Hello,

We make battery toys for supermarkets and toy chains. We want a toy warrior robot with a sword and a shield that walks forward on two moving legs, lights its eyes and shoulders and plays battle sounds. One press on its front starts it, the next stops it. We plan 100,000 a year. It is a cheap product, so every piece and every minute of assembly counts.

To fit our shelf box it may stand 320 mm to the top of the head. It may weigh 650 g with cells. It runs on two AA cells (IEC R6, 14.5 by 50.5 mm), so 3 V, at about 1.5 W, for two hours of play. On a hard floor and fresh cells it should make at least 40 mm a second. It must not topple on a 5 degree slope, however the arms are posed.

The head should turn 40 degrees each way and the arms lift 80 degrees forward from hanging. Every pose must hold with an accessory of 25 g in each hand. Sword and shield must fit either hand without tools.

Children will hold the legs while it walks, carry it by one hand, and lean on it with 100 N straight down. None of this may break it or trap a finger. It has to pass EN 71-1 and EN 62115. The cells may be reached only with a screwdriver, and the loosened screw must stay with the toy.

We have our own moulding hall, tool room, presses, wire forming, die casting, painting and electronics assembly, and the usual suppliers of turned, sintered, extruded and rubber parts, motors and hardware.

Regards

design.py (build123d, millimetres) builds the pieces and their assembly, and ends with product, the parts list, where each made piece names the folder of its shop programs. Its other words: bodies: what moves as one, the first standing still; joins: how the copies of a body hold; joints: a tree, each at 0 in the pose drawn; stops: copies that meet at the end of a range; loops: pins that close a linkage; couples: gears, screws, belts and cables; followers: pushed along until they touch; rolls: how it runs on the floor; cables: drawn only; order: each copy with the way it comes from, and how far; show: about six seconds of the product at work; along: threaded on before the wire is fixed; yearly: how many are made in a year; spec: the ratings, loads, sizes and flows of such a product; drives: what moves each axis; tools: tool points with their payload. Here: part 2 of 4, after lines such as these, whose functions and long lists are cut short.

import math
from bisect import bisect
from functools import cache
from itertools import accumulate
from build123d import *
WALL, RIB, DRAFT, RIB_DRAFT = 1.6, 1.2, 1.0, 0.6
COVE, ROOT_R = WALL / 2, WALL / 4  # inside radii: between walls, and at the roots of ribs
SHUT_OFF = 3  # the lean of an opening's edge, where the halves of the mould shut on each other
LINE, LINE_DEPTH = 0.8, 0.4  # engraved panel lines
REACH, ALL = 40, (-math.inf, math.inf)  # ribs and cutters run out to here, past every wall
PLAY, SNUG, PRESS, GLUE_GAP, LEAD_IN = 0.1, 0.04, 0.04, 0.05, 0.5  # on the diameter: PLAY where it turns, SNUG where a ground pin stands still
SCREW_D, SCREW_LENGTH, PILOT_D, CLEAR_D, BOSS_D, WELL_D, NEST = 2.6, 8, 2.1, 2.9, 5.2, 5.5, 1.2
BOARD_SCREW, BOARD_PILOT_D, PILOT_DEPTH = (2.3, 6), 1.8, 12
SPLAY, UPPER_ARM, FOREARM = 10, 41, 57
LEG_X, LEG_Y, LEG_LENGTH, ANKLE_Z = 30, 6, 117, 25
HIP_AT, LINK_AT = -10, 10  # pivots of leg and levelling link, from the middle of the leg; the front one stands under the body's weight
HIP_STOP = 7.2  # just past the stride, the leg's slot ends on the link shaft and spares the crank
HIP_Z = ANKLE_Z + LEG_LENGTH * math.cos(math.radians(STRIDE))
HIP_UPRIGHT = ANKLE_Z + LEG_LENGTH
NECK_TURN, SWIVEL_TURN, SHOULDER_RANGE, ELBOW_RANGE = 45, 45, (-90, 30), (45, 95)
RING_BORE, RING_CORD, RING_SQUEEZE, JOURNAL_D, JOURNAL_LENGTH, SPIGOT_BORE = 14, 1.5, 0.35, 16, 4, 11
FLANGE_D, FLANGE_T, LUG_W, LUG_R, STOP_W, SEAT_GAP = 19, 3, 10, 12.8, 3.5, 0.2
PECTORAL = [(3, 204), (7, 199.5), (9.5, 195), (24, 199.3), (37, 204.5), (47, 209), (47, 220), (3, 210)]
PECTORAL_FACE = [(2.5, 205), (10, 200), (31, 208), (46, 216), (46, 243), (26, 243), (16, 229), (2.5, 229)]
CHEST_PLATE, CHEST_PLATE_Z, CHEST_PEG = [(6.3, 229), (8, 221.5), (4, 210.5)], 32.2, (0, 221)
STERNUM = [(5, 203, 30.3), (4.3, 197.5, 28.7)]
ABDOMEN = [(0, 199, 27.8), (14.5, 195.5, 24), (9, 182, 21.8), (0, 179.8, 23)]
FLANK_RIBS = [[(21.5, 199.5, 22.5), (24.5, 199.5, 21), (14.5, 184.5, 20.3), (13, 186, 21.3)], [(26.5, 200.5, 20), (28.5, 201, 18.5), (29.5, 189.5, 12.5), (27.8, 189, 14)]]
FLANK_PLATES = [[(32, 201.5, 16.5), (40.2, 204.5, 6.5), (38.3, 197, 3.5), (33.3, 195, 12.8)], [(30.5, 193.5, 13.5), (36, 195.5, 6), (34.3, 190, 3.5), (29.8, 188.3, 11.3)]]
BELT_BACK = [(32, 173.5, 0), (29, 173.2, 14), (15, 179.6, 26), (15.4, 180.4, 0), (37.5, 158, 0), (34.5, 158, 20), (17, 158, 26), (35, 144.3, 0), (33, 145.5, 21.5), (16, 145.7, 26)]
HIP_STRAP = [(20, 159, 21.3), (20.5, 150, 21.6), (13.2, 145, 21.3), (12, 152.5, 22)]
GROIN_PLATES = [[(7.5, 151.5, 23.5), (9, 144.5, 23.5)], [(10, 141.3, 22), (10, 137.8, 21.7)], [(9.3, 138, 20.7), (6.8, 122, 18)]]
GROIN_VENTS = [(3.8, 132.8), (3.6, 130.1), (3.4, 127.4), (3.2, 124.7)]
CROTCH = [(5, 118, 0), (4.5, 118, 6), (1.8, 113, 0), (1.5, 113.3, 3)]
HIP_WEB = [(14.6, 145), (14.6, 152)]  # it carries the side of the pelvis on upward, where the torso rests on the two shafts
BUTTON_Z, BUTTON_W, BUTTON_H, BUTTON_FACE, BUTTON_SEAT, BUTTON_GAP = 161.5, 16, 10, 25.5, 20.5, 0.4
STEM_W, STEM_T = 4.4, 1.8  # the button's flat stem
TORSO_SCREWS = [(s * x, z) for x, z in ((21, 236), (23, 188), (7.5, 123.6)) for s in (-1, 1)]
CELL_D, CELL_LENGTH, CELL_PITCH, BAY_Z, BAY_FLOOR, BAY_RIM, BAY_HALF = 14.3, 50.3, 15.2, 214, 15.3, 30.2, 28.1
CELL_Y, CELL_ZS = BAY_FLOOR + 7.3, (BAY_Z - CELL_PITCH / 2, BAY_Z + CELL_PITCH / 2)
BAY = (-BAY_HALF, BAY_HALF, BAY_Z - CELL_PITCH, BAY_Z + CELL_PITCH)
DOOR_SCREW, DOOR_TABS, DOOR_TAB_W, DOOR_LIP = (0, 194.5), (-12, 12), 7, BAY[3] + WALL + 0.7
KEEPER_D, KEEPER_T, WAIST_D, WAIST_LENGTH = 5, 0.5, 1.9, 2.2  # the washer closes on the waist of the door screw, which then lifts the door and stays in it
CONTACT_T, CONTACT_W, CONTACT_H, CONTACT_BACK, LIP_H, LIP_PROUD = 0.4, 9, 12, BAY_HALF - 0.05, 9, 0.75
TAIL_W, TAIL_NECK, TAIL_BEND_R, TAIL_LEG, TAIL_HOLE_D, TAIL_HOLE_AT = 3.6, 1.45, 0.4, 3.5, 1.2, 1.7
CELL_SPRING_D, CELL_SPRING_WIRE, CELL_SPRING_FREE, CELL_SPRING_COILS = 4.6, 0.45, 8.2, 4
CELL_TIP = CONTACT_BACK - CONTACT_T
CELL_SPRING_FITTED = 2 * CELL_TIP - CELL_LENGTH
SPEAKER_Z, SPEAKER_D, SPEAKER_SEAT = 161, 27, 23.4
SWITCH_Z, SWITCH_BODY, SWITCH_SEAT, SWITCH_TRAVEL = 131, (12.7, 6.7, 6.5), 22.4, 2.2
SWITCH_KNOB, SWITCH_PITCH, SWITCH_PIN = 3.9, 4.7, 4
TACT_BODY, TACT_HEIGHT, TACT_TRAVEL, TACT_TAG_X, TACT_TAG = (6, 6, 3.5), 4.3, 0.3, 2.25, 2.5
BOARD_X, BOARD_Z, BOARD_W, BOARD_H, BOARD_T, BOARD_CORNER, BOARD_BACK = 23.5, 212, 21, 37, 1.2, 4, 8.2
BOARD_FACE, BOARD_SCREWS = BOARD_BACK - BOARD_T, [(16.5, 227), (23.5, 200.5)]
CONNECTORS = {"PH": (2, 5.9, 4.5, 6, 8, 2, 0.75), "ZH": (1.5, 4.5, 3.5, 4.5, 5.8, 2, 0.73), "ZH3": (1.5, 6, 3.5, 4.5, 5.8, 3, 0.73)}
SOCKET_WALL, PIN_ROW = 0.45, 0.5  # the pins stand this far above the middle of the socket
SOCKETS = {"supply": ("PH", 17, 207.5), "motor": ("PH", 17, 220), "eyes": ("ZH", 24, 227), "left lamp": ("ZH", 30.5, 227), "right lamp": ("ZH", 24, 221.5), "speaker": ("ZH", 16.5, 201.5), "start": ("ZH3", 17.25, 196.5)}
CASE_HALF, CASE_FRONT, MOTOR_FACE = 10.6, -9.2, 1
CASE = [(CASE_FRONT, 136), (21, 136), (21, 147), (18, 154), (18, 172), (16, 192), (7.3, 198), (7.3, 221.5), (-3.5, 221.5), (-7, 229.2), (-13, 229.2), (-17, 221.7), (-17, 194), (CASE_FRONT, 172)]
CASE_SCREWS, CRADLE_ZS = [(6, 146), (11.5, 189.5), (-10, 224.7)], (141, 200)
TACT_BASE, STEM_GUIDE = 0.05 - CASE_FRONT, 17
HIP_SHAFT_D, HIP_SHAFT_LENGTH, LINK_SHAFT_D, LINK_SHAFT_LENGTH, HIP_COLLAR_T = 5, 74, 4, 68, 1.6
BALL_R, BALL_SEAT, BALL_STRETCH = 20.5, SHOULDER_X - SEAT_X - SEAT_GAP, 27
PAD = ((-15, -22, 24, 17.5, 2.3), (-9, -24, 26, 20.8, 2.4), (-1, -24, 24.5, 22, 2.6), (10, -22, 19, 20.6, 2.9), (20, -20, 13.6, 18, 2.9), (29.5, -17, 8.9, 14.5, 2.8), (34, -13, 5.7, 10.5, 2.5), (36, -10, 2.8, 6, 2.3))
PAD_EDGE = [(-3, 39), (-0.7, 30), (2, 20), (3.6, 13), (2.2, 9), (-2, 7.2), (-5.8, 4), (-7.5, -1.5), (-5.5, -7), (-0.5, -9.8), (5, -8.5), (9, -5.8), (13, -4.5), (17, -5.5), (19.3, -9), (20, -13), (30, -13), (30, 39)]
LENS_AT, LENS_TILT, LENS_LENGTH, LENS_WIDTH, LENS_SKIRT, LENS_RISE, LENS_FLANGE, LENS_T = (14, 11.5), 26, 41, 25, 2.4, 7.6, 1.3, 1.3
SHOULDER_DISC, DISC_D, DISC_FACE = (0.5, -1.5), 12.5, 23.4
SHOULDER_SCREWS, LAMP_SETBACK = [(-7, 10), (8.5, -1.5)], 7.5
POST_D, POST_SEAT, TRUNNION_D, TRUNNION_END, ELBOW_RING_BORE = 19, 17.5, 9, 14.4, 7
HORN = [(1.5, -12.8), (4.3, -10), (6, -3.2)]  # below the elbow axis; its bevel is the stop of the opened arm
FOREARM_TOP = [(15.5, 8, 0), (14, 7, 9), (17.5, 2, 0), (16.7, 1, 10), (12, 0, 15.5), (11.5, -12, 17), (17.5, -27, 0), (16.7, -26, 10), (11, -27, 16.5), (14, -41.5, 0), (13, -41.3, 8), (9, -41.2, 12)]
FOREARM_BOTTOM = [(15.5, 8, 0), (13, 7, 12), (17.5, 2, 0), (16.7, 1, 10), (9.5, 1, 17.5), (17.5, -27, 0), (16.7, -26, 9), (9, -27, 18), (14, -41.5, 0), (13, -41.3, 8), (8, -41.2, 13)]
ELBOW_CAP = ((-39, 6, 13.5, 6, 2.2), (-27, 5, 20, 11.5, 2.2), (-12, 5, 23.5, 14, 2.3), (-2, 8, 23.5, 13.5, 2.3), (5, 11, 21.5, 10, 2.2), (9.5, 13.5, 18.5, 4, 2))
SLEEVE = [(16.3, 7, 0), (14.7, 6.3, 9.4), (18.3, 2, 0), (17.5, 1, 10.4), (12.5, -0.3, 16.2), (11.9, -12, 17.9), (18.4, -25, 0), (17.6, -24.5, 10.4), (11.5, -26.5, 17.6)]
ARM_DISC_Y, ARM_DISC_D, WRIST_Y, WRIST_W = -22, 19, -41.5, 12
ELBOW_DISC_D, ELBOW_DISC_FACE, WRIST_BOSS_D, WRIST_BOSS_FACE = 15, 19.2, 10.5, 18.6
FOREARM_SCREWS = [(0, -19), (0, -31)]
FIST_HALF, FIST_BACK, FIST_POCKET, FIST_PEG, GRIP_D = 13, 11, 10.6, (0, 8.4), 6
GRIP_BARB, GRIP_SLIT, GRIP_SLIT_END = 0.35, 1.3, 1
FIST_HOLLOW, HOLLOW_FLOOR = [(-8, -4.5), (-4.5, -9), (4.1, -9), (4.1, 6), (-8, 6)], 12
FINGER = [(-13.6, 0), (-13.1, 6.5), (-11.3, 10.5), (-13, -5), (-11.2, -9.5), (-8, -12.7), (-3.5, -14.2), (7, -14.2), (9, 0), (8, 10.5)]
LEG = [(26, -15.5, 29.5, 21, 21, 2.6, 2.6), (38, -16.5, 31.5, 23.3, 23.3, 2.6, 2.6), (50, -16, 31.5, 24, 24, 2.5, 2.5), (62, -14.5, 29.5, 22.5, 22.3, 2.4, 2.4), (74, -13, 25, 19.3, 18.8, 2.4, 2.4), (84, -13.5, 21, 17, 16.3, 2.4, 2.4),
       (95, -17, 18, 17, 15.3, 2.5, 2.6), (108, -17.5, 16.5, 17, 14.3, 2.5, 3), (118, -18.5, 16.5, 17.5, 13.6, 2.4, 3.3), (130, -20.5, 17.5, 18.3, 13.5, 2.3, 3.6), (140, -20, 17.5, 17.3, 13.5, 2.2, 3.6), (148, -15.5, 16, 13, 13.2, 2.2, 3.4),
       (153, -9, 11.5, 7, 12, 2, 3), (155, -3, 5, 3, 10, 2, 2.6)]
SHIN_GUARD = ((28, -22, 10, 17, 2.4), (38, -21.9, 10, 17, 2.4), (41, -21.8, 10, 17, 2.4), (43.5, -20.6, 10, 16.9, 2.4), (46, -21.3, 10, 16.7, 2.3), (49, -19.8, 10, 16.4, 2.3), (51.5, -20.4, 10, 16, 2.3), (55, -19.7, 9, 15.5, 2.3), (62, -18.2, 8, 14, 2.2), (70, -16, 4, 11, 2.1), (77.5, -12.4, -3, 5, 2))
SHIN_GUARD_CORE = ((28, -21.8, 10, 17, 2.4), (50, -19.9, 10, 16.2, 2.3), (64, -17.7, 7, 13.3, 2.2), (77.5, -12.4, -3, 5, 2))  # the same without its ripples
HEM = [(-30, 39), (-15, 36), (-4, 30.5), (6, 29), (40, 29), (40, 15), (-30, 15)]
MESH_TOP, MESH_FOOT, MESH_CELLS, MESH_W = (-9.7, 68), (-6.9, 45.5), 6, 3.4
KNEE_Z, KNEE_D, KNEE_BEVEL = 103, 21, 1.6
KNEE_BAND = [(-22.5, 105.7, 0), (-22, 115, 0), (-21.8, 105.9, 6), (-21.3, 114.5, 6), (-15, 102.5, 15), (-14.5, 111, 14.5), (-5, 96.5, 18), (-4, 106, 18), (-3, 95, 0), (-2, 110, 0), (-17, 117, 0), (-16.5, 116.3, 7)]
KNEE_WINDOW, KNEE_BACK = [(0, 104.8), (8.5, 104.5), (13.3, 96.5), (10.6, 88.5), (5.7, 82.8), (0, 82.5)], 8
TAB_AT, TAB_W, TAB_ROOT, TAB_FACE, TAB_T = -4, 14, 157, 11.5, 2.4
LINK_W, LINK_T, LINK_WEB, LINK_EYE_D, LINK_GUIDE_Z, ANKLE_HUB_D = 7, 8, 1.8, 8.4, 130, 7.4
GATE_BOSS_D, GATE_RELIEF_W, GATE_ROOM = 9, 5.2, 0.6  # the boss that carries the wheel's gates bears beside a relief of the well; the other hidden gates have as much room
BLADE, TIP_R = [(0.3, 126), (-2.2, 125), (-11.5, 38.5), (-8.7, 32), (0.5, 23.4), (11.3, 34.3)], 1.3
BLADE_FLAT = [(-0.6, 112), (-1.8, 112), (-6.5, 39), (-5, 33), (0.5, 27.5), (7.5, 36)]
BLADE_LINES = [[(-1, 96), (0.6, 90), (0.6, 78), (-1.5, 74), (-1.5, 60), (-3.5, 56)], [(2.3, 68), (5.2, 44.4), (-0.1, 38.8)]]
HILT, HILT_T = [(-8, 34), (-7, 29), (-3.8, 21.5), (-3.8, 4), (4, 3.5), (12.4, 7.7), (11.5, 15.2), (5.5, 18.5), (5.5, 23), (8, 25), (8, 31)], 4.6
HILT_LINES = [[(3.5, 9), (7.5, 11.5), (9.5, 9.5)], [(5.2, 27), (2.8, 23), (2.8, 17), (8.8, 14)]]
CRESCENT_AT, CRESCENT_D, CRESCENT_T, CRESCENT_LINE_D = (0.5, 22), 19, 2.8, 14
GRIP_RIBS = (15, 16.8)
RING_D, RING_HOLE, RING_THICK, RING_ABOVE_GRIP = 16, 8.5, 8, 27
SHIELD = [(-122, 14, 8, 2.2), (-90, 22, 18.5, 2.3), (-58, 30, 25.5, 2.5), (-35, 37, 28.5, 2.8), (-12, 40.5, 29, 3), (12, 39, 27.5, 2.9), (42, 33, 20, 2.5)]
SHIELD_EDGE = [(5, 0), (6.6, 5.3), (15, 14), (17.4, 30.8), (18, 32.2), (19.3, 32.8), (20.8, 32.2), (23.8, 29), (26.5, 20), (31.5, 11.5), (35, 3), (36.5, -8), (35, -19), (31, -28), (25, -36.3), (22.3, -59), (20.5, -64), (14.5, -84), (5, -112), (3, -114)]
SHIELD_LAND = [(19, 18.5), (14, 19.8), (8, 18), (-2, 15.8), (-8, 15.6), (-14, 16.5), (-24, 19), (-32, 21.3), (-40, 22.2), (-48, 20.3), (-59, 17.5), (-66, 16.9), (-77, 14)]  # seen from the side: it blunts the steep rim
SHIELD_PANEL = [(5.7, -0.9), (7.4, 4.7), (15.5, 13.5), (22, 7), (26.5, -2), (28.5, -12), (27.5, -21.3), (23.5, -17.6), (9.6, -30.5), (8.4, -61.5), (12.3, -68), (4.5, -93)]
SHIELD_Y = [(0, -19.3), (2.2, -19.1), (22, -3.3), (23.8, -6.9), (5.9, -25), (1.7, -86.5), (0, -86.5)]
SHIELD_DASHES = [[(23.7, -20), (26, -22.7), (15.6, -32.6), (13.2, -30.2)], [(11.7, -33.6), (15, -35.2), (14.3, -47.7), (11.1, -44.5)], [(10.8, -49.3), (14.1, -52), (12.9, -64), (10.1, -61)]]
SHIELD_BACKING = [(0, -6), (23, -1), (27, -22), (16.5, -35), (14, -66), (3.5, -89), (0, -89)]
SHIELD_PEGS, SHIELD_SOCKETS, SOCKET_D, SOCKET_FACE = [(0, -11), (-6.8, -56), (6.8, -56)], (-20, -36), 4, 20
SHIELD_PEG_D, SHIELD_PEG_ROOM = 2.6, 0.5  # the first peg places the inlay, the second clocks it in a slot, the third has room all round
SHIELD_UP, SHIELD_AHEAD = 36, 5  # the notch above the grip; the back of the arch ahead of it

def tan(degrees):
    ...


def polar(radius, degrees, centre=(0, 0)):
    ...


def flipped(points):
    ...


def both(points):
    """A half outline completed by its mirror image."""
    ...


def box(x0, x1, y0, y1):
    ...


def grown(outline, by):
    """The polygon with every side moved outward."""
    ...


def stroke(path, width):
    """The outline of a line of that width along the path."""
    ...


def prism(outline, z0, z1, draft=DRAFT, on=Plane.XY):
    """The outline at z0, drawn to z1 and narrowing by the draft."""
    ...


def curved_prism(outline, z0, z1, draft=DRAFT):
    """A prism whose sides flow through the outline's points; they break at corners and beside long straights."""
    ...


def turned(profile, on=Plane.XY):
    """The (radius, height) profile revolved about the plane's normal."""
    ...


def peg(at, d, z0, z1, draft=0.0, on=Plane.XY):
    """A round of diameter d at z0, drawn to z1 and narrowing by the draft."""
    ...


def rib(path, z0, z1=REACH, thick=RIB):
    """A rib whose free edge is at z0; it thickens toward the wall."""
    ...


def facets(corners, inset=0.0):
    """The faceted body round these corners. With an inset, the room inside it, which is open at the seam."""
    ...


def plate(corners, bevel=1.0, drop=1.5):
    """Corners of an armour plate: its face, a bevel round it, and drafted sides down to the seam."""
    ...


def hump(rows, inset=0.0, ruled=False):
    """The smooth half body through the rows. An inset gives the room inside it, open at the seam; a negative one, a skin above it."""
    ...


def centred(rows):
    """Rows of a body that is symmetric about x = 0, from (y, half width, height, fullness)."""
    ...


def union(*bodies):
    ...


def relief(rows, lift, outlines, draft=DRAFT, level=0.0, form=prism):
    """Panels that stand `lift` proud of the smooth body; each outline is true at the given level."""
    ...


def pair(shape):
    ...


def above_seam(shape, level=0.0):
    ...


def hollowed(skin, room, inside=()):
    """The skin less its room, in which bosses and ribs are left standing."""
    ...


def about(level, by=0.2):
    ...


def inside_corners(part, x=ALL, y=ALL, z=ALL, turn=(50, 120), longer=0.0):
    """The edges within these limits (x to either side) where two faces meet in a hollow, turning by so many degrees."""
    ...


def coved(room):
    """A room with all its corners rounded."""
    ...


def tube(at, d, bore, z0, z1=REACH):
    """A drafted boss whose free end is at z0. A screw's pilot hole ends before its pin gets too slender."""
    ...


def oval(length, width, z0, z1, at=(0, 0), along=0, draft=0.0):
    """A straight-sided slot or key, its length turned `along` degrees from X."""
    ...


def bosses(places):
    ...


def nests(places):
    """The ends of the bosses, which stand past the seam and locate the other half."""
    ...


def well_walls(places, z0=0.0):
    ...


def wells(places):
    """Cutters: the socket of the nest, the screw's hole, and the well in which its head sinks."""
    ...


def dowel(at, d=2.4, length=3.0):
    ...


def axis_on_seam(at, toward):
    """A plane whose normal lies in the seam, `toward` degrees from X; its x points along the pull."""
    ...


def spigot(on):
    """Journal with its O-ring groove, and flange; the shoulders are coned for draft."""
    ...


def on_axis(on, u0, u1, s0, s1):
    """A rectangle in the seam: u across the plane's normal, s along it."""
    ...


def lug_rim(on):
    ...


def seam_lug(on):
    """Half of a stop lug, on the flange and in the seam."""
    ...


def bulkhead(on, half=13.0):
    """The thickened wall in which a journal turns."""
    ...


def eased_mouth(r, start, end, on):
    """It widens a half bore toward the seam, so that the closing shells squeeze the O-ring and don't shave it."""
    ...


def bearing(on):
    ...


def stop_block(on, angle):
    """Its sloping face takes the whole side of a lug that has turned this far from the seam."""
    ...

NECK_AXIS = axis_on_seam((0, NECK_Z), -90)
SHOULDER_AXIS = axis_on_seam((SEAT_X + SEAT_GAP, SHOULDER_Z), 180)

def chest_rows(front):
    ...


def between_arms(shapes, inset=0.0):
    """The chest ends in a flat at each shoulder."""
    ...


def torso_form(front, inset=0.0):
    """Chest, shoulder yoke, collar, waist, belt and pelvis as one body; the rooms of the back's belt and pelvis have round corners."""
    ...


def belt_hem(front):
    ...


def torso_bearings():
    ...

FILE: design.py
def torso_ribs(shoulder_stop, case_faces):
    """Bearing walls with their stops, the ribs that cradle the gearbox, and the webs over the slots of its shafts."""
    ribs = [bulkhead(NECK_AXIS), stop_block(NECK_AXIS, NECK_TURN), *pair(bulkhead(SHOULDER_AXIS, 16)), *pair(stop_block(SHOULDER_AXIS, shoulder_stop))]
    cheek = CASE_HALF + 0.3 + WALL / 2
    ribs += [rib([(-cheek, z), (cheek, z)], face + PLAY) for z, face in zip(CRADLE_ZS, case_faces)]
    return ribs + pair(rib([(cheek, CRADLE_ZS[1] - 2.5), (cheek, CRADLE_ZS[1] + 1.5)], case_faces[1] - 3, thick=WALL)) + pair(rib(HIP_WEB, 0))


def shaft_slots(front):
    """The hip shaft leaves the pelvis through the front shell, and the link shaft through the back."""
    d, y = (HIP_SHAFT_D, -LEG_Y - HIP_AT) if front else (LINK_SHAFT_D, LEG_Y + LINK_AT)
    half = d / 2 + 0.2 + (y + 1) * tan(SHUT_OFF)  # 0.2 clear at the shaft, and wider toward the seam
    return pair(prism(box(12, 17.5, HIP_Z - half, HIP_Z + half), -1, y + d / 2 + 0.35, SHUT_OFF))


def groin_vents(grow=0.0):
    return [prism(grown(box(-half, half, z, z + 2), grow), 18.2 + (z - GROIN_VENTS[-1][1]) * 0.17 - grow, 25, -DRAFT) for half, z in GROIN_VENTS]


def button_hole():
    return oval(BUTTON_W + 0.4, BUTTON_H + 0.4, BUTTON_SEAT - 1, 30, (0, BUTTON_Z))


@cache
def make_torso_front():
    rows = chest_rows(True)
    with BuildPart() as skin:
        add(torso_form(True))
        for lift, outline in ((0.9, PECTORAL), (1.7, PECTORAL_FACE)):
            add(between_arms(relief(rows, lift, [outline, flipped(outline)]), lift / 4))
        middle = [facets(plate(both(p), 0.8, 1.2)) for p in (ABDOMEN, STERNUM, GROIN_PLATES[1])] + [facets(both(CROTCH))]
        add(middle + [s for p in FLANK_RIBS + FLANK_PLATES for s in pair(facets(plate(p, 0.8, 1.2)))] + pair(facets(plate(HIP_STRAP, 1.3, 2))))
    inside = bosses(TORSO_SCREWS) + torso_ribs(SHOULDER_RANGE[1], (-CASE_FRONT, -CASE[11][0]))
    inside += [oval(BUTTON_W + 4, BUTTON_H + 4, BUTTON_SEAT, 30, (0, BUTTON_Z)), peg(CHEST_PEG, 5.6, CHEST_PLATE_Z - 4.5, REACH, -DRAFT), prism(grown(both(CHEST_PLATE), 1.5), CHEST_PLATE_Z - 1.3, REACH, -DRAFT)]
    with BuildPart() as torso:
        add(hollowed(skin.part, torso_form(True, WALL), inside))
        add([*belt_hem(True), *torso_bearings(), *shaft_slots(True), button_hole(), prism(grown(both(CHEST_PLATE), PLAY), CHEST_PLATE_Z, REACH, -DRAFT), peg(CHEST_PEG, 3, 20, REACH), *groin_vents()], mode=Mode.SUBTRACT)
        add(nests(TORSO_SCREWS))
    return torso.part


def cell_bay(grow=0.0):
    return prism(grown(box(*BAY), grow), BAY_FLOOR - grow, REACH, -RIB_DRAFT)


def door_windows():
    """The core rises behind the lip that holds the door, and opens a slot for each tab."""
    y0, y1 = DOOR_LIP - 0.2, DOOR_LIP + 2.4
    slots = [prism(box(x - DOOR_TAB_W / 2 - 0.3, x + DOOR_TAB_W / 2 + 0.3, y0 + 0.14, y1 - 0.14), BAY_RIM - 2, BAY_RIM + WALL + PLAY, RIB_DRAFT) for x in DOOR_TABS]
    return [*pair(prism(box(5.8, 16.2, y0, y1), BAY_FLOOR + 1, BAY_RIM - WALL, RIB_DRAFT)), *slots]


def knob_way(play):
    """The outline that the main switch's knob sweeps."""
    half = SWITCH_KNOB / 2 + play
    return box(-half - SWITCH_TRAVEL / 2, half + SWITCH_TRAVEL / 2, -half, half)


def leg_keepers():
    """A rib outside each leg's tab keeps it on its crank pin; its bevel leads the tab in, and a gusset with round roots ties it to the belt."""
    x, z = LEG_X - TAB_FACE + TAB_T + 0.5, CRANK_AT[1]
    section = [(x + 1.2, 0.5), (x + 2, 0.5), (x, 4), (x - 0.35, REACH), (x + 2.4, REACH)]
    keeper = facets([(u, z + s * (5 + h * tan(RIB_DRAFT)), h) for u, h in section for s in (-1, 1)])
    belt = facets(both(BELT_BACK), WALL - 0.02)
    beside = [coved(belt & prism(box(x + 1.96, REACH, z + s * RIB / 2, z + s * 12), -1, REACH, RIB_DRAFT)) for s in (-1, 1)]
    return pair(keeper) + pair(rib([(x + 1.6, z), (REACH, z)], 0.7, thick=9).cut(*beside))


def contact_lips():
    """They hold the edges of each plate, and keep the flat end of a reversed cell off it."""
    half, face, slot = CONTACT_W / 2 + PLAY, CELL_TIP - LIP_PROUD, CELL_TIP - PLAY
    hook = [(BAY_HALF + 0.5, half), (slot, half), (slot, half - 1.1), (face, half - 1.1), (face, half + RIB), (BAY_HALF + 0.5, half + RIB)]
    return [lip for z in CELL_ZS for s in (-1, 1) for lip in pair(prism([(x, z + s * y) for x, y in hook], BAY_FLOOR - 0.2, BAY_FLOOR + LIP_H, RIB_DRAFT))]


def tail_slots():
    return [s for z in CELL_ZS for s in pair(prism(box(CELL_TIP - PLAY, BAY_HALF + 0.05, z - TAIL_W / 2 - PLAY, z + TAIL_W / 2 + PLAY), BAY_FLOOR - 3, BAY_FLOOR + 1, 0))]


def bay_room():
    """Cutter of the bay, with the rib between the cells. Its corners are rounded, but for the ends of the floor, where the contacts stand."""
    with BuildPart() as bay:
        add(cell_bay())
        floor, corners, _ = bay.edges().group_by(Axis.Z)
        fillet(corners + floor.filter_by(Axis.X), COVE)
        add(rib([(-20, BAY_Z), (20, BAY_Z)], BAY_FLOOR + 4, BAY_FLOOR - 0.5), mode=Mode.SUBTRACT)
        fillet(bay.edges(Select.LAST).filter_by(Axis.X).group_by(Axis.Z)[0], ROOT_R)
        add(contact_lips(), mode=Mode.SUBTRACT)
        add(tail_slots())
    return bay.part


def room_round_bay():
    """The hollow of the back, less the block that holds the cells; a fillet runs all round where the two meet."""
    x, y0, y1, floor = BAY_HALF + WALL, BAY[2] - WALL, BAY[3] + WALL, BAY_FLOOR - WALL
    on_block = lambda p: p.Z > floor and abs(max(abs(p.X) - x, y0 - p.Y, p.Y - y1)) < 0.2
    with BuildPart() as room:
        add(torso_form(False, WALL))
        add(prism(grown(box(*BAY), WALL - 5 * tan(RIB_DRAFT)), floor - 5, REACH, -RIB_DRAFT), mode=Mode.SUBTRACT)
        fillet(room.edges().filter_by(lambda edge: all(on_block(edge @ t) for t in (0, 0.5, 1))), COVE)
        add(prism(grown(box(*BAY), WALL + 0.2), floor, floor - 6, -DRAFT))
    return room.part


@cache
def make_torso_back():
    x, y0 = BAY_HALF + 2.6, BAY[2] - 2.4
    with BuildPart() as skin:
        add(torso_form(False))
        add([prism(box(-x - 0.4, x + 0.4, y0 - 0.4, BAY[3] + 2.8), 8, BAY_RIM), prism(box(-17.8, 17.8, DOOR_LIP - 0.2, DOOR_LIP + 4.1), 12, BAY_RIM + WALL + 1.4), peg(DOOR_SCREW, 8, 18, BAY_RIM, DRAFT), facets(both(CROTCH))])
        add([s for p in FLANK_PLATES for s in pair(facets(plate(p, 0.8, 1.2)))])
    sw, sh, _ = SWITCH_BODY
    pocket = box(-sw / 2, sw / 2, SWITCH_Z - sh / 2, SWITCH_Z + sh / 2)
    inside = well_walls(TORSO_SCREWS) + torso_ribs(-SHOULDER_RANGE[0], (CASE[1][0], CASE[7][0])) + leg_keepers() + [tube(at, BOSS_D, BOARD_PILOT_D, BOARD_BACK, BAY_FLOOR - 0.5) for at in BOARD_SCREWS]
    inside += [peg(DOOR_SCREW, BOSS_D + 0.4, BAY_RIM - 9.5, REACH, -RIB_DRAFT)]
    inside += [tube((0, SPEAKER_Z), SPEAKER_D + 2.6, SPEAKER_D + 0.1, SPEAKER_SEAT - 2), tube((0, SPEAKER_Z), SPEAKER_D + 1, SPEAKER_D - 2.4, SPEAKER_SEAT), prism(grown(pocket, 1.4), SWITCH_SEAT - 2.8, REACH, -DRAFT)]
    grille = [(0, SPEAKER_Z)] + [polar(r, 360 * k / n, (0, SPEAKER_Z)) for r, n in ((4.5, 6), (9, 12)) for k in range(n)]
    with BuildPart() as torso:
        add(hollowed(skin.part, room_round_bay(), inside))
        corners = lambda **limits: inside_corners(torso.part, **limits)
        round_bay = corners(x=(0, x + 0.5), y=about(y0 - 0.2), longer=10) + corners(x=about(x + 0.2), turn=(40, 120), longer=10)
        along_belt = corners(y=about(BELT_BACK[2][1], 0.4), longer=20) + corners(y=about(BELT_BACK[-1][1]), longer=20)
        fillet(round_bay + along_belt, COVE)
        floors = (BAY_FLOOR - WALL, SWITCH_SEAT, BELT_BACK[2][2] - WALL)
        fillet([edge for level in floors for edge in corners(z=about(level, 0.1), longer=7.5)], ROOT_R)  # the roots of ribs, frames and bosses
        add([*belt_hem(False), *torso_bearings(), *wells(TORSO_SCREWS), bay_room(), *shaft_slots(False)], mode=Mode.SUBTRACT)
        add([*door_windows(), peg(DOOR_SCREW, PILOT_D, BAY_RIM - 8, REACH), *(peg(at, 1.8, SPEAKER_SEAT, 30) for at in grille),
             prism(grown(pocket, 0.05), SWITCH_SEAT, 15, -DRAFT), Pos(0, SWITCH_Z) * prism(knob_way(0.3), 20, 30, 0)], mode=Mode.SUBTRACT)
        mirror(about=Plane.XY, mode=Mode.REPLACE)
    return torso.part


@cache
def make_chest_plate():
    with BuildPart() as badge:
        add([prism(both(CHEST_PLATE), CHEST_PLATE_Z, CHEST_PLATE_Z + 1.4, 10), Pos(0, 0, CHEST_PLATE_Z) * dowel(CHEST_PEG, 3 - GLUE_GAP, 4)])
    return badge.part


@cache
def make_belt_button():
    foot = BUTTON_SEAT - RIB
    with BuildPart() as button:
        with BuildSketch(Plane.XY.offset(foot)), Locations((0, BUTTON_Z)):
            SlotOverall(BUTTON_W, BUTTON_H)
        extrude(amount=BUTTON_FACE - foot, taper=DRAFT)
        fillet(button.faces().sort_by(Axis.Z)[-1].edges(), 1.2)
        add(oval(BUTTON_W + 2.6, BUTTON_H + 2.6, foot, BUTTON_SEAT, (0, BUTTON_Z)))
        with BuildSketch(Plane.XY.offset(foot)), Locations((0, BUTTON_Z)):
            SlotOverall(BUTTON_W - 2.6, BUTTON_H - 2.6)
        extrude(amount=BUTTON_FACE - foot - 1.4, taper=DRAFT, mode=Mode.SUBTRACT)
        add(rib([(-STEM_W / 2, BUTTON_Z), (STEM_W / 2, BUTTON_Z)], TACT_BASE + TACT_HEIGHT + BUTTON_GAP, BUTTON_FACE - 1, STEM_T))
    return button.part


@cache
def make_cell_door():
    x, top = BAY_HALF + 2.4, DOOR_LIP - 0.1
    with BuildPart() as door:
        with BuildSketch(Plane.XY.offset(BAY_RIM)):
            Polygon(*box(-x, x, BAY[2] - 2.2, top), align=None)
            fillet(vertices(), 1.5)
            with Locations(DOOR_SCREW):
                Circle(4)
            with Locations([(at, top) for at in DOOR_TABS]):
                Rectangle(DOOR_TAB_W, 4.2)
        extrude(amount=WALL)
        add(tube(DOOR_SCREW, 7.6, WELL_D, BAY_RIM + WALL + 2.2, BAY_RIM + 1))
        add([rib([(-8, z), (8, z)], BAY_RIM + WALL + 0.6, BAY_RIM + 1) for z in (203, 206, 209)])
        add([peg(DOOR_SCREW, CLEAR_D, 20, REACH), peg(DOOR_SCREW, KEEPER_D + 2 * PLAY, 20, BAY_RIM + KEEPER_T)], mode=Mode.SUBTRACT)
        mirror(about=Plane.XY, mode=Mode.REPLACE)
    return door.part


def contact_tail(at):
    """It passes the floor of the bay along -X, and is then bent over behind it."""
    r = TAIL_BEND_R + CONTACT_T / 2
    with BuildLine() as middle:
        neck = Line((0, CONTACT_T / 2), (-TAIL_NECK, CONTACT_T / 2))
        bend = JernArc(neck @ 1, neck % 1, r, -90)
        Line(bend @ 1, bend @ 1 + Vector(0, TAIL_LEG))
    with BuildPart() as tail:
        with BuildSketch(Plane.YZ), Locations((at, CONTACT_T / 2)):
            Rectangle(TAIL_W, CONTACT_T)
        sweep(path=Plane.XZ * middle.wire())
        add(peg((at, CONTACT_T + TAIL_BEND_R + TAIL_HOLE_AT), TAIL_HOLE_D, -5, 0, on=Plane.YZ), mode=Mode.SUBTRACT)
    return tail.part


def contact(places):
    """A plate for each cell, standing on the floor at x = 0; a bar above the lips joins two of them."""
    with BuildPart() as plates:
        with BuildSketch():
            with Locations([(CONTACT_H / 2, at) for at in places]):
                Rectangle(CONTACT_H, CONTACT_W)
            if len(places) > 1:
                Polygon(*box(LIP_H + 0.3, CONTACT_H, *places), align=None)
        extrude(amount=CONTACT_T)
        add([contact_tail(at) for at in places])
    return plates.part


@cache
def make_cell_contact():
    return contact([0])


@cache
def make_bridge_contact():
    return contact([-CELL_PITCH / 2, CELL_PITCH / 2])


def coil(outside, wire, length):
    with BuildPart() as spring:
        with BuildSketch():
            Circle(outside / 2)
            Circle(outside / 2 - wire, mode=Mode.SUBTRACT)
        extrude(amount=length)
    return spring.part


def make_cell_spring():
    return coil(CELL_SPRING_D, CELL_SPRING_WIRE, CELL_SPRING_FITTED)


def pin_row(kind):
    pitch, *_, ways, _ = CONNECTORS[kind]
    return [((k - (ways - 1) / 2) * pitch, PIN_ROW) for k in range(ways)]

def socket_pins(name):
    kind, x, z = SOCKETS[name]
    return [(x + u, z + v) for u, v in pin_row(kind)]


def board_outline():
    """One corner is cut off, where the flank of the chest comes in."""
    x, y = BOARD_W / 2, BOARD_H / 2
    return [(-x, -y), (x - BOARD_CORNER, -y), (x, BOARD_CORNER - y), (x, y), (-x, y)]


@cache
def make_board():
    with BuildPart() as board:
        with BuildSketch():
            Polygon(*board_outline(), align=None)
            with Locations([(x - BOARD_X, z - BOARD_Z) for x, z in BOARD_SCREWS]):
                Circle(CLEAR_D / 2, mode=Mode.SUBTRACT)
            for name, (kind, _, _) in SOCKETS.items():
                with Locations([(x - BOARD_X, z - BOARD_Z) for x, z in socket_pins(name)]):
                    Circle(CONNECTORS[kind][-1] / 2, mode=Mode.SUBTRACT)
        extrude(amount=BOARD_T)
    return board.part


# ---------------------------------------------------------------- arm
ARM_SPIGOT = axis_on_seam((-BALL_SEAT, 0), 180)
POST_AXIS = axis_on_seam(polar(POST_SEAT + SEAT_GAP, SPLAY - 90), SPLAY + 90)
LENS_PLANE = axis_on_seam(LENS_AT, LENS_TILT)
LAMP_PLANE = LENS_PLANE.offset(-LAMP_SETBACK)


def shoulder_form(inset=0.0):
    """Ball, pad and spigot; with an inset, their room and the wire way."""
    r, seat = BALL_R - inset, BALL_SEAT - inset
    with BuildPart() as ball:
        with BuildSketch():
            Ellipse(BALL_STRETCH - inset, r)
            Polygon((-seat - 0.5, 0), (-seat + 1, r), (0, r), (0, 0), align=None, mode=Mode.INTERSECT)
            with BuildLine():
                Polyline((0, r), (0, 0), (r, 0))
                CenterArc((0, 0), r, 0, 90)
            make_face()
        revolve(axis=Axis.X)
        add(peg((0, 0), SPIGOT_BORE + 2 * (WALL - inset), -4, 8, on=ARM_SPIGOT) if inset else spigot(ARM_SPIGOT))
        split(bisect_by=Plane.XY.offset(-1.0 * (inset > 0)))
    face = Plane(POST_AXIS.offset(SEAT_GAP + inset).origin, z_dir=POST_AXIS.z_dir - Vector(0, 0, tan(DRAFT)))
    pad = hump(PAD, inset) & curved_prism(grown(PAD_EDGE, 0.4 - inset), -2, REACH)
    return union(ball.part.split(face), pad, peg(SHOULDER_DISC, DISC_D - 2 * inset, 8, DISC_FACE - inset, 2))


def lens_seat():
    """Cutter: the lens's opening, the groove for its flange with a notch at each end for the gate, and the opening of the lip behind."""
    notch = LENS_LENGTH / 2 + LENS_FLANGE + PLAY + GATE_ROOM
    with BuildPart() as seat:
        for grow, start, end in ((PLAY, 0, 8), (LENS_FLANGE + PLAY, -LENS_FLANGE - PLAY, PLAY), (-0.3, -4, 0)):
            with BuildSketch(LENS_PLANE.offset(start)):
                Ellipse(LENS_WIDTH / 2 + grow, LENS_LENGTH / 2 + grow)
            extrude(amount=end - start)
        add(prism(on_axis(LENS_PLANE, -notch, notch, -LENS_FLANGE - PLAY, PLAY), -1.3, 1.3, 0))
    return seat.part


def shoulder_half(front):
    inside = bosses(SHOULDER_SCREWS) if front else well_walls(SHOULDER_SCREWS)
    inside += [bulkhead(POST_AXIS), stop_block(POST_AXIS, SWIVEL_TURN), prism(on_axis(LENS_PLANE, -26, 26, -2.7, 6), -2, REACH, -RIB_DRAFT), prism(on_axis(LAMP_PLANE, -3.2, 3.2, -1.2, 2.2), 0, REACH, -RIB_DRAFT)]
    lamp = turned([(0, -5), (1.65, -5), (1.65, -0.05), (2, -0.05), (2, 1.05), (1.55, 1.05), (1.55, 4), (0, 4)], LAMP_PLANE)
    x, y = SHOULDER_DISC
    with BuildPart() as half:
        add(hollowed(union(shoulder_form(), seam_lug(ARM_SPIGOT)), shoulder_form(WALL), inside))
        add([lens_seat(), bearing(POST_AXIS), lamp, prism(stroke([(x - 3.3, y), (x + 3.3, y)], 2.4), DISC_FACE - 0.6, 25, -10)], mode=Mode.SUBTRACT)
        add(nests(SHOULDER_SCREWS) if front else wells(SHOULDER_SCREWS), mode=Mode.ADD if front else Mode.SUBTRACT)
    return half.part


@cache
def make_shoulder_front_left():
    return shoulder_half(True)


@cache
def make_shoulder_back_left():
    return shoulder_half(False).mirror(Plane.XY)


def make_shoulder_front_right():
    return make_shoulder_front_left().mirror(Plane.YZ)


def make_shoulder_back_right():
    return make_shoulder_back_left().mirror(Plane.YZ)


def lens_dome(inset=0.0):
    """A drafted skirt and a flat dome, stretched to the oval."""
    r, foot = LENS_WIDTH / 2 - inset, -LENS_FLANGE - 1 if inset else -0.5
    with BuildPart() as dome:
        with BuildSketch(Plane.XZ):
            with BuildLine():
                Polyline((0, LENS_RISE - inset), (0, foot), (r, foot), (r - 0.1, LENS_SKIRT - inset / 2))
                EllipticalCenterArc((0, LENS_SKIRT - inset / 2), r - 0.1, LENS_RISE - LENS_SKIRT - inset / 2, arc_size=90)
            make_face()
        revolve(axis=Axis.Z)
    return dome.solid().transform_geometry(Matrix([[1, 0, 0, 0], [0, (LENS_LENGTH / 2 - inset * 1.2) / r, 0, 0], [0, 0, 1, 0], [0, 0, 0, 1]]))


@cache
def make_lens():
    with BuildPart() as lens:
        with BuildSketch():
            Ellipse(LENS_WIDTH / 2 + LENS_FLANGE, LENS_LENGTH / 2 + LENS_FLANGE)
        extrude(amount=-LENS_FLANGE)
        add(lens_dome())
        add(lens_dome(LENS_T), mode=Mode.SUBTRACT)
    return lens.part


POST_TOP = UPPER_ARM - POST_SEAT - SEAT_GAP
POST_UP = axis_on_seam((0, POST_TOP), 90)


def post_bores():
    """The two side cores of the post: from below up to its shoulder, and from above through its spigot."""
    r, step = POST_D / 2 - WALL, -2.2
    return turned([(0, -60), (r + 58 * tan(RIB_DRAFT) - 0.3, -60), (r - 0.3, step), (0, step)], POST_UP), turned([(0, step), (SPIGOT_BORE / 2, step), (SPIGOT_BORE / 2 + 42 * tan(RIB_DRAFT), 40), (0, 40)], POST_UP)


@cache
def make_arm_post():
    r, ring = POST_D / 2, ELBOW_RING_BORE / 2
    beside_horn = [(HORN[0][0] - 1, HORN[0][1] - 1), *HORN[1:], (12, HORN[2][1]), (12, HORN[0][1] - 1)]
    lug = prism(box(-LUG_W / 2, LUG_W / 2, POST_TOP + JOURNAL_LENGTH + 0.3, POST_TOP + JOURNAL_LENGTH + FLANGE_T - 0.1), LUG_R, RING_BORE / 2, -RIB_DRAFT) & lug_rim(POST_UP)
    trunnion = [(0, 5), (TRUNNION_D / 2 + 0.05, 5), (TRUNNION_D / 2 - 0.03, 11.5), (ring, 11.5), (ring, TRUNNION_END - 0.3), (ring - 0.3, TRUNNION_END), (0, TRUNNION_END)]
    with BuildPart() as post:
        with BuildSketch():
            Polygon((0, HORN[0][1]), (r, HORN[0][1] + 0.2), (r, POST_TOP - 0.3), (0, POST_TOP + 0.5), align=None)
        revolve(axis=Axis.Y)
        add([s for z in (-12, 12) for s in pair(prism(beside_horn, 0, z, -DRAFT))], mode=Mode.SUBTRACT)
        add([spigot(POST_UP), lug])
        add([turned(trunnion, on) for on in (Plane.XY, -Plane.XY)])
        add([*post_bores(), *(peg((0, 0), 3.4, 0, 20, -RIB_DRAFT, on) for on in (Plane.XY, -Plane.XY))], mode=Mode.SUBTRACT)
    return post.part


def forearm_form(top, inset=0.0):
    return union(facets(both(FOREARM_TOP if top else FOREARM_BOTTOM), inset), hump(ELBOW_CAP, inset))


def elbow_window(top):
    """Cutter of the fork in which the post swings; in the top half its front edge stops the bend."""
    half, over = POST_D / 2 + 0.3, ELBOW_RANGE[1] - 90
    front = POST_D / 2 / math.cos(math.radians(over)) + 17 * tan(over) - 17 * tan(RIB_DRAFT) + 0.05
    return prism(box(-half, half, -front, 20), -1.5, REACH, -RIB_DRAFT) if top else prism(box(-half - 0.2, half + 0.2, 0, 20), -1.5, 10.5)


def wrist_hole():
    return prism(box(-WRIST_W / 2 - 0.25, WRIST_W / 2 + 0.25, WRIST_Y - 2, WRIST_Y + 3), -1, WRIST_W / 2 + PLAY)


def forearm_half(top):
    inner = POST_D / 2 + 0.6
    inside = (bosses(FOREARM_SCREWS) if top else well_walls(FOREARM_SCREWS)) + pair(prism(box(inner, TRUNNION_END + 0.1, -7, 10), 0, REACH, -RIB_DRAFT))
    reach = polar(HORN[0][0], ELBOW_RANGE[0] - 90, polar(-HORN[0][1], ELBOW_RANGE[0]))[0] - PLAY
    if not top:  # the post's horns meet this wall when the elbow is opened; a buttress stands behind each
        inside += [prism(box(-inner, inner, -reach - WALL, -reach), 5.5, REACH, -RIB_DRAFT), *pair(rib([(POST_D / 2 - 1.2, -reach - 1), (POST_D / 2 - 1.2, -reach - 15)], 5.7))]
    bore, end = ELBOW_RING_BORE / 2 + RING_CORD - RING_SQUEEZE, ELBOW_RING_BORE / 2 + 0.15
    socket = turned([(0, 8), (bore, 8), (bore, 13.45), (end, 13.5), (end, TRUNNION_END + 0.4), (0, TRUNNION_END + 0.4)], Plane.YZ)
    mouth = eased_mouth(bore, 8.1, 13.4, axis_on_seam((0, 0), 0))
    disc = turned([(0, 15), (ELBOW_DISC_D / 2, 15), (ELBOW_DISC_D / 2, ELBOW_DISC_FACE - 0.7), (ELBOW_DISC_D / 2 - 0.5, ELBOW_DISC_FACE - 0.2), (0, ELBOW_DISC_FACE)], axis_on_seam((0, 0), 180))
    with BuildPart() as skin:
        add([forearm_form(top), facets(both(SLEEVE if top else [c for c in SLEEVE if c[2] < 12] + [(10.5, y, 16.5) for y in (0, -25)])), above_seam(disc)])
        if top:
            add(peg((0, ARM_DISC_Y), ARM_DISC_D, 14.5, 19.8, 6))
            add(turned([(5.2, 20), (5.5, 19.2), (6.3, 19.2), (6.6, 20)], Plane.XY * Pos(0, ARM_DISC_Y)), mode=Mode.SUBTRACT)
        else:
            add(peg(FOREARM_SCREWS[1], WRIST_BOSS_D, 13.5, WRIST_BOSS_FACE, 3))
    with BuildPart() as half:
        add(hollowed(skin.part, forearm_form(top, WALL), inside))
        add([elbow_window(top), wrist_hole(), *pair(union(socket, mouth))], mode=Mode.SUBTRACT)
        add(nests(FOREARM_SCREWS) if top else wells(FOREARM_SCREWS), mode=Mode.ADD if top else Mode.SUBTRACT)
        corners = lambda **limits: inside_corners(half.part, **limits)
        fillet(corners(x=(0, 5), y=(-36, -26 if top else -14), z=(12.3, 16.5), longer=10) + corners(x=(0, 13), y=(-40.5, -39), z=(0, 13)), COVE)  # round the bosses that stand on a thin wall, and behind the wrist
        if not top:  # between the buttresses, before their wall, and outside them
            fillet(corners(x=(0, 8), y=(-26, -reach - 1), z=(5, 16.6), longer=10) + corners(x=(0, 11), y=about(-reach, 0.7), z=(14, 16.6)), COVE)
            fillet(corners(x=about(9, 0.5), y=(-26, -reach - 1), z=(5, 16.6), turn=(50, 140), longer=2), ROOT_R)
    return half.part


@cache
def make_forearm_top_left():
    return forearm_half(True)


@cache
def make_forearm_bottom_left():
    return forearm_half(False).mirror(Plane.XY)


def make_forearm_top_right():
    return make_forearm_top_left().mirror(Plane.YZ)


def make_forearm_bottom_right():
    return make_forearm_bottom_left().mirror(Plane.YZ)


def fist_pocket(grow=0.0):
    w = FIST_POCKET + grow
    return facets(both([(w + 0.2, -9.2 - grow, 13), (w + 0.2, 11.5 + grow, 13), (w, -9 - grow, -5.5), (w - 0.2, -3.5, -11 - grow), (w - 0.2, 6, -11 - grow), (w - 0.1, 11.2 + grow, -7.5)]))


def grip_hole():
    """The hollow between thumb and forefinger, and the hole through the fist."""
    return union(peg((0, 0), GRIP_D, -REACH, FIST_HALF + 0.4, on=Plane.YZ), prism(FIST_HOLLOW, -HOLLOW_FLOOR, -REACH, -DRAFT, Plane.YZ))


@cache
def make_fist_left():
    pitch, wrist, w = FIST_HALF / 2, FOREARM + WRIST_Y, WRIST_W / 2
    lean = lambda z: abs(z) * tan(1.5)
    curl = lambda k, mid: 1 - 0.045 * (1 - k) - 0.04 * (abs(mid) > pitch)  # each finger is chamfered, and the outer two are smaller
    fingers = [facets([(mid + s * (pitch / 2 - lean(z) - 0.7 * k), y * (curl(k, mid) if y < 0 else 1), z * (curl(k, mid) if z < 0 else 1)) for y, z in FINGER for s in (-1, 1) for k in (0, 1)]) for mid in (-1.5 * pitch, -0.5 * pitch, 0.5 * pitch, 1.5 * pitch)]
    palm = facets(both([(FIST_HALF - 0.3, -11.6, 0), (FIST_HALF + 0.2, -4, 0), (FIST_HALF + 0.2, 10, 0), (10, wrist - 0.2, 0), (12.3, -10.6, FIST_BACK), (12.8, 10.5, FIST_BACK), (10, 13.5, FIST_BACK), (12.4, -10.4, -6.5), (12.3, -4, -12.5), (12.6, 8, -12.5), (9, 14.5, -9)]))
    thumb = facets([(-11, 4.3, 0), (-11, 13, 0), (-15, 5, 0), (-14.6, 11, 0), (-14.4, 5.4, -10), (-14, 10, -10), (-10, 4.8, -14.6), (-10, 10.5, -14), (-14, 5.5, 3), (-13.6, 10.5, 3), (-11, 4.6, 5), (-11, 12, 5)])
    neck = [box(-w, -w + WALL, 12, wrist + 2.5), box(w - WALL, w, 12, wrist + 2.5)]
    with BuildPart() as fist:
        add([palm, *fingers, thumb])
        add([prism(o, 0, z) for o in neck for z in (-w, w)] + [prism(box(-w + 1, w - 1, 12, wrist + 2.5), -0.8, 0.8, 0)] + [prism(box(-8, 8, wrist + 2, wrist + 3.8), 0, z) for z in (-8, 8)])
        add(coved(fist_pocket()), mode=Mode.SUBTRACT)
        add([tube(FIST_PEG, 5.4, 3, FIST_BACK - 0.5, -11.5), rib([(0, FIST_PEG[1] + 1.7), (0, 12.4)], FIST_BACK - 0.6, -9, 4.2)])
        add(grip_hole(), mode=Mode.SUBTRACT)
        corners = lambda **limits: inside_corners(fist.part, **limits)
        fillet(corners(x=(0, w - WALL + 0.2), y=(14, wrist + 2.5)), COVE)  # within the wrist's neck
        fillet(corners(x=about(w, 0.7), y=about(wrist + 2, 0.5)) + corners(x=(2, 2.4), y=(11, 11.7), longer=10), ROOT_R)  # under its flange, and along the pocket's rib
    return fist.part


def make_fist_right():
    return make_fist_left().mirror(Plane.XY)


def hand_plate_form(inset=0.0):
    return Pos(0, 0, FIST_BACK) * facets(both([(12.3, -10.6, 0), (12.8, 10.5, 0), (10, 13.5, 0), (12.1, -10.4, 1.3), (12.5, 10.3, 1.3), (9.8, 13.2, 1.3), (9.3, -9, 5.2), (9.3, 6.5, 5.5)]), inset)


@cache
def make_hand_plate():
    with BuildPart() as cap:
        add(hollowed(hand_plate_form(), hand_plate_form(WALL), [peg(FIST_PEG, 4, FIST_BACK - 0.5, REACH, -DRAFT)]))
        add([Pos(0, 0, FIST_BACK) * dowel(FIST_PEG, 3 - GLUE_GAP, 5), *pair(rib([(FIST_POCKET - 0.65, -7.5), (FIST_POCKET - 0.65, -3)], FIST_BACK - 2, FIST_BACK + 3))])
    return cap.part


def grip_peg(top):
    """The peg that sword and shield stand in the fist with, along Y up to its collar. Its two long prongs bend by 0.6 % and click out under the fist: about 6 N on and 13 N off."""
    r, fat, under = (GRIP_D - PLAY) / 2, (GRIP_D + PRESS) / 2, -FIST_HALF - 0.2
    barb = [(0, under - 2.6), (GRIP_SLIT / 4, under - 2.6), (r - 0.4, under - 2.5), (GRIP_D / 2 + GRIP_BARB, under - 0.6), (GRIP_D / 2 + GRIP_BARB, under - 0.35), (fat, under)]
    collar = [(r, HOLLOW_FLOOR), (r + 0.8, HOLLOW_FLOOR + 0.06), (r + 0.8, HOLLOW_FLOOR + 1.2), (r, HOLLOW_FLOOR + 1.8)]
    with BuildPart() as grip:
        add(turned([*barb, (fat, 0.5 - FIST_POCKET), (r, 2 - FIST_POCKET), *collar, (r, top), (0, top + 0.2)], axis_on_seam((0, 0), 90)))
        slit, flute, flat = box(-GRIP_SLIT / 2, GRIP_SLIT / 2, under - 3, GRIP_SLIT_END), box(-0.7, 0.7, GRIP_SLIT_END + 2.5, FIST_POCKET - 2), box(-4, 4, under - 3, 2.6 - FIST_POCKET)
        add(union(*(prism(slit, 0, s * 5, -DRAFT) for s in (-1, 1))), mode=Mode.SUBTRACT)
        add([prism(outline, s * z, s * 5, -DRAFT) for outline, z in ((flute, 1), (flat, 2.3)) for s in (-1, 1)], mode=Mode.SUBTRACT)
    return grip.part


@cache
def make_sword():
    r, hole, half, line = RING_D / 2, RING_HOLE / 2, RING_THICK / 2, CRESCENT_LINE_D / 2
    grip_rib = [(0, -0.5), (GRIP_D / 2 - 0.2, -0.45), (GRIP_D / 2 + 0.3, -0.25), (GRIP_D / 2 + 0.3, 0.25), (GRIP_D / 2 - 0.2, 0.45), (0, 0.5)]
    with BuildPart() as crescent:
        add([peg(CRESCENT_AT, CRESCENT_D, 0, s * CRESCENT_T / 2, 15) for s in (-1, 1)])
        add([turned([(line + u, s * (CRESCENT_T / 2 + h)) for u, h in ((-0.5, 0.5), (-0.35, -LINE_DEPTH), (0.35, -LINE_DEPTH), (0.5, 0.5))], Plane.XY * Pos(*CRESCENT_AT)) for s in (-1, 1)], mode=Mode.SUBTRACT)
        split(bisect_by=Plane.YZ.offset(-1), keep=Keep.BOTTOM)
    with BuildPart() as sword:
        add(facets([(*p, s * z) for outline, z in ((BLADE, 0.5), (BLADE_FLAT, 1.9)) for p in outline for s in (-1, 1)]))  # a blunt edge and a round tip, as a toy has
        fillet(sword.edges().filter_by(Axis.Z).sort_by(Axis.Y)[-2:], TIP_R)
        add([prism(stroke(path, LINE), s * (1.9 - LINE_DEPTH), s * 3, -5) for path in BLADE_LINES for s in (-1, 1)], mode=Mode.SUBTRACT)
        add([crescent.part, *(prism(HILT, 0, s * HILT_T / 2, 15) for s in (-1, 1))])
        add([prism(stroke(path, LINE), s * (HILT_T / 2 - LINE_DEPTH), s * 3, -5) for path in HILT_LINES for s in (-1, 1)], mode=Mode.SUBTRACT)
        add([Pos(0, -RING_ABOVE_GRIP) * grip_peg(RING_ABOVE_GRIP - r + 2), turned([(0, -half), (r - 1.2, -half), (r - 0.2, 1 - half), (r, 0), (r - 0.2, half - 1), (r - 1.2, half), (0, half)])])
        add([turned(grip_rib, axis_on_seam((0, y - RING_ABOVE_GRIP), 90)) for y in GRIP_RIBS])
        add([turned([(0, s * 0.8), (hole - 1.5, s * 0.8), (hole, s * 2), (hole + 1.6, s * 5), (0, s * 5)]) for s in (-1, 1)], mode=Mode.SUBTRACT)
    return sword.part


def under_shield(lift=0.0):
    """All that lies below the flat land of the rim."""
    outline = [(y, z + lift) for y, z in SHIELD_LAND] + [(SHIELD_LAND[-1][0] - 2, -2), (SHIELD_LAND[0][0] + 2, -2)]
    return Plane.YZ * curved_prism(outline, -REACH - 2, REACH + 2, 0)


def shield_windows():
    return [both(SHIELD_Y), *SHIELD_DASHES, *map(flipped, SHIELD_DASHES)]


def shield_back(at):
    """Height of the shield's hollow side at this place."""
    return min(p.Z for p, _ in hump(centred(SHIELD), WALL).find_intersection_points(Axis((*at, 0), (0, 0, 1))) if p.Z > 1)


@cache
def make_shield():
    rows = centred(SHIELD)
    with BuildPart() as shield:
        add(hump(rows) & curved_prism(grown(both(SHIELD_EDGE), 0.3), 1, REACH))
        add(relief(rows, 2.2, [both(SHIELD_PANEL)], level=27, form=curved_prism))
        add(hump(rows, WALL), mode=Mode.SUBTRACT)
        add(under_shield(), mode=Mode.SUBTRACT)
        add([prism(grown(o, -0.25), 5, REACH, -DRAFT) for o in shield_windows()], mode=Mode.SUBTRACT)
        add([Pos(0, 0, shield_back(at) + 0.5) * dowel(at, SHIELD_PEG_D - GLUE_GAP, 5) for at in SHIELD_PEGS])
    return shield.part


@cache
def make_shield_inlay():
    rows, back, (first, second, third) = centred(SHIELD), WALL + PLAY, SHIELD_PEGS
    wide, toward_first = SHIELD_PEG_D + SHIELD_PEG_ROOM, math.degrees(math.atan2(first[1] - second[1], first[0] - second[0]))
    with BuildPart() as inlay:
        add(hump(rows, back) & prism(grown(both(SHIELD_BACKING), 0.4), 1, REACH))
        add(relief(rows, 2.4, [grown(shield_windows()[0], -0.2)], RIB_DRAFT, 27) + relief(rows, 0.2, [grown(o, -0.2) for o in shield_windows()[1:]], RIB_DRAFT, 27))
        add(hump(rows, back + RIB), mode=Mode.SUBTRACT)
        add([peg(at, wide + 2, shield_back(at) - 4.3, shield_back(at) - 0.9, -DRAFT) for at in SHIELD_PEGS] + [tube((0, y), SOCKET_D + 2.8, SOCKET_D, SOCKET_FACE, shield_back((0, y)) - 0.7) for y in SHIELD_SOCKETS])
        add([peg(first, SHIELD_PEG_D, 10, REACH), oval(wide, SHIELD_PEG_D, 10, REACH, second, toward_first), peg(third, wide, 10, REACH)], mode=Mode.SUBTRACT)
    return inlay.part


@cache
def make_shield_grip():
    """X toward the shield, Y up the peg."""
    face, (upper, lower) = SHIELD_AHEAD + SOCKET_FACE, (SHIELD_UP + y for y in SHIELD_SOCKETS)
    arm = [(-3, FIST_HALF + 2.5), (face - 9, FIST_HALF + 2.5), (face - 6, FIST_HALF - 1), (face - 6, lower - 3.5), (face, lower - 3.5), (face, upper + 5), (face - 3, upper + 7), (-3, upper + 7)]
    key = box(0.15 - FIST_HOLLOW[2][0], -0.15 - FIST_HOLLOW[0][0], HOLLOW_FLOOR + 0.15, FIST_HALF + 3)  # it lies in the hollow of either fist, and keeps the shield from turning
    pocket, r = grown(key, -RIB), (SOCKET_D - GLUE_GAP) / 2
    with BuildPart() as grip:
        add([grip_peg(upper + 2), *(prism(outline, 0, s * half) for outline, half in ((arm, 2), (key, 3.9)) for s in (-1, 1))])
        add([turned([(0, -1), (r, -1), (r, 0), (r - 0.05, 4.1), (r - 0.4, 4.6), (0, 4.8)], axis_on_seam((face, y), 0)) for y in (upper, lower)])
        add([prism(pocket, s * 1.2, s * 5, -DRAFT) for s in (-1, 1)], mode=Mode.SUBTRACT)
    return grip.part


# ---------------------------------------------------------------- leg and foot
def leg_rows(outer):
    return tuple((y, front, back, wo if outer else wi, no if outer else ni) for y, front, back, wo, wi, no, ni in LEG)


def leg_form(outer, inset=0.0, ruled=False):
    """Thigh and shin, shin guard, knee band, knee disc, and the pedestal of the crank tab."""
    top, lean = 3 if outer else TAB_FACE, -tan(DRAFT) if outer or inset else tan(SHUT_OFF)  # under the tab, the core forms its end
    pedestal = facets([(TAB_AT + x * (TAB_W / 2 - z * tan(DRAFT)), y + z * lean * (y == TAB_ROOT), z) for x in (-1, 1) for y in (HIP_UPRIGHT - 2, TAB_ROOT) for z in (0, top)], inset)
    r, face = KNEE_D / 2 - inset, (21 if outer else 19.5) - inset
    disc = turned([(0, 6), (r, 6), (r - 0.6, face - KNEE_BEVEL), (r - 0.6 - KNEE_BEVEL, face), (0, face)], Plane.XY * Pos(0, KNEE_Z))
    with BuildPart() as form:
        add([facets(KNEE_BAND, inset), disc, pedestal])
        add(hump(leg_rows(outer), inset, ruled))
        add(hump(SHIN_GUARD_CORE if inset else SHIN_GUARD, inset, ruled))
    return form.part


def shin_hem():
    return prism(HEM, -2, REACH, -SHUT_OFF)


def knee_window():
    return prism(both(KNEE_WINDOW), KNEE_BACK - PLAY, 30, 0, Plane(origin=(0, 0, 0), x_dir=(0, 0, 1), z_dir=(-1, 0, 0)))


def shin_mesh():
    """Outlines of the lattice on the shin's flank."""
    top, step = Vector(MESH_TOP), (Vector(MESH_FOOT) - Vector(MESH_TOP)) / MESH_CELLS
    spot = lambda across, along: tuple(top + step * along + Vector(across * MESH_W / 2, 0))[:2]
    diamonds = [[spot(-0.8, k + 0.5), spot(0, k + 0.9), spot(0.8, k + 0.5), spot(0, k + 0.1)] for k in range(MESH_CELLS)]
    halves = [[spot(s * 0.25, k), spot(s, k + 0.37), spot(s, k - 0.37)] for k in range(1, MESH_CELLS) for s in (-1, 1)]
    return diamonds + halves[1:]  # the first half cell would leave a feather edge on the steep flank


def mesh_cell(rows, outline):
    """Cutter of one cell of the lattice; its flat floor lies as the flank does."""
    middle = sum(map(Vector, outline), Vector()) / len(outline)
    floor, normal = hump(rows, LINE_DEPTH).find_intersection_points(Axis(middle + Vector(0, 0, REACH), (0, 0, -1)))[0]
    return prism(outline, 1, REACH, 0).split(Plane(floor, z_dir=normal))


def link_slot(grow=0.0):
    """The link shaft's way through the inner shell; its ends are the stops of the hip."""
    length = 2 * (LINK_AT - HIP_AT) * math.sin(math.radians(HIP_STOP)) + LINK_SHAFT_D + 0.15
    return oval(length + 2 * grow, LINK_SHAFT_D + 0.6 + 2 * grow, LINK_T / 2 + (0.2 if grow else -1), 20, (LINK_AT - 0.1, HIP_UPRIGHT), 90, -RIB_DRAFT if grow else 0.5)


def link_guide():
    """A rib that closes round the link just under its eye, and holds the eye in line with the shaft while the leg is pushed on."""
    way = prism(box(LINK_AT - LINK_W / 2 - 0.45, LINK_AT + LINK_W / 2 + 0.3, LINK_GUIDE_Z - 2, LINK_GUIDE_Z + 2), -1, LINK_T / 2 + 0.2, RIB_DRAFT)
    return rib([(LINK_AT - LINK_W, LINK_GUIDE_Z), (REACH, LINK_GUIDE_Z)], 0) - way
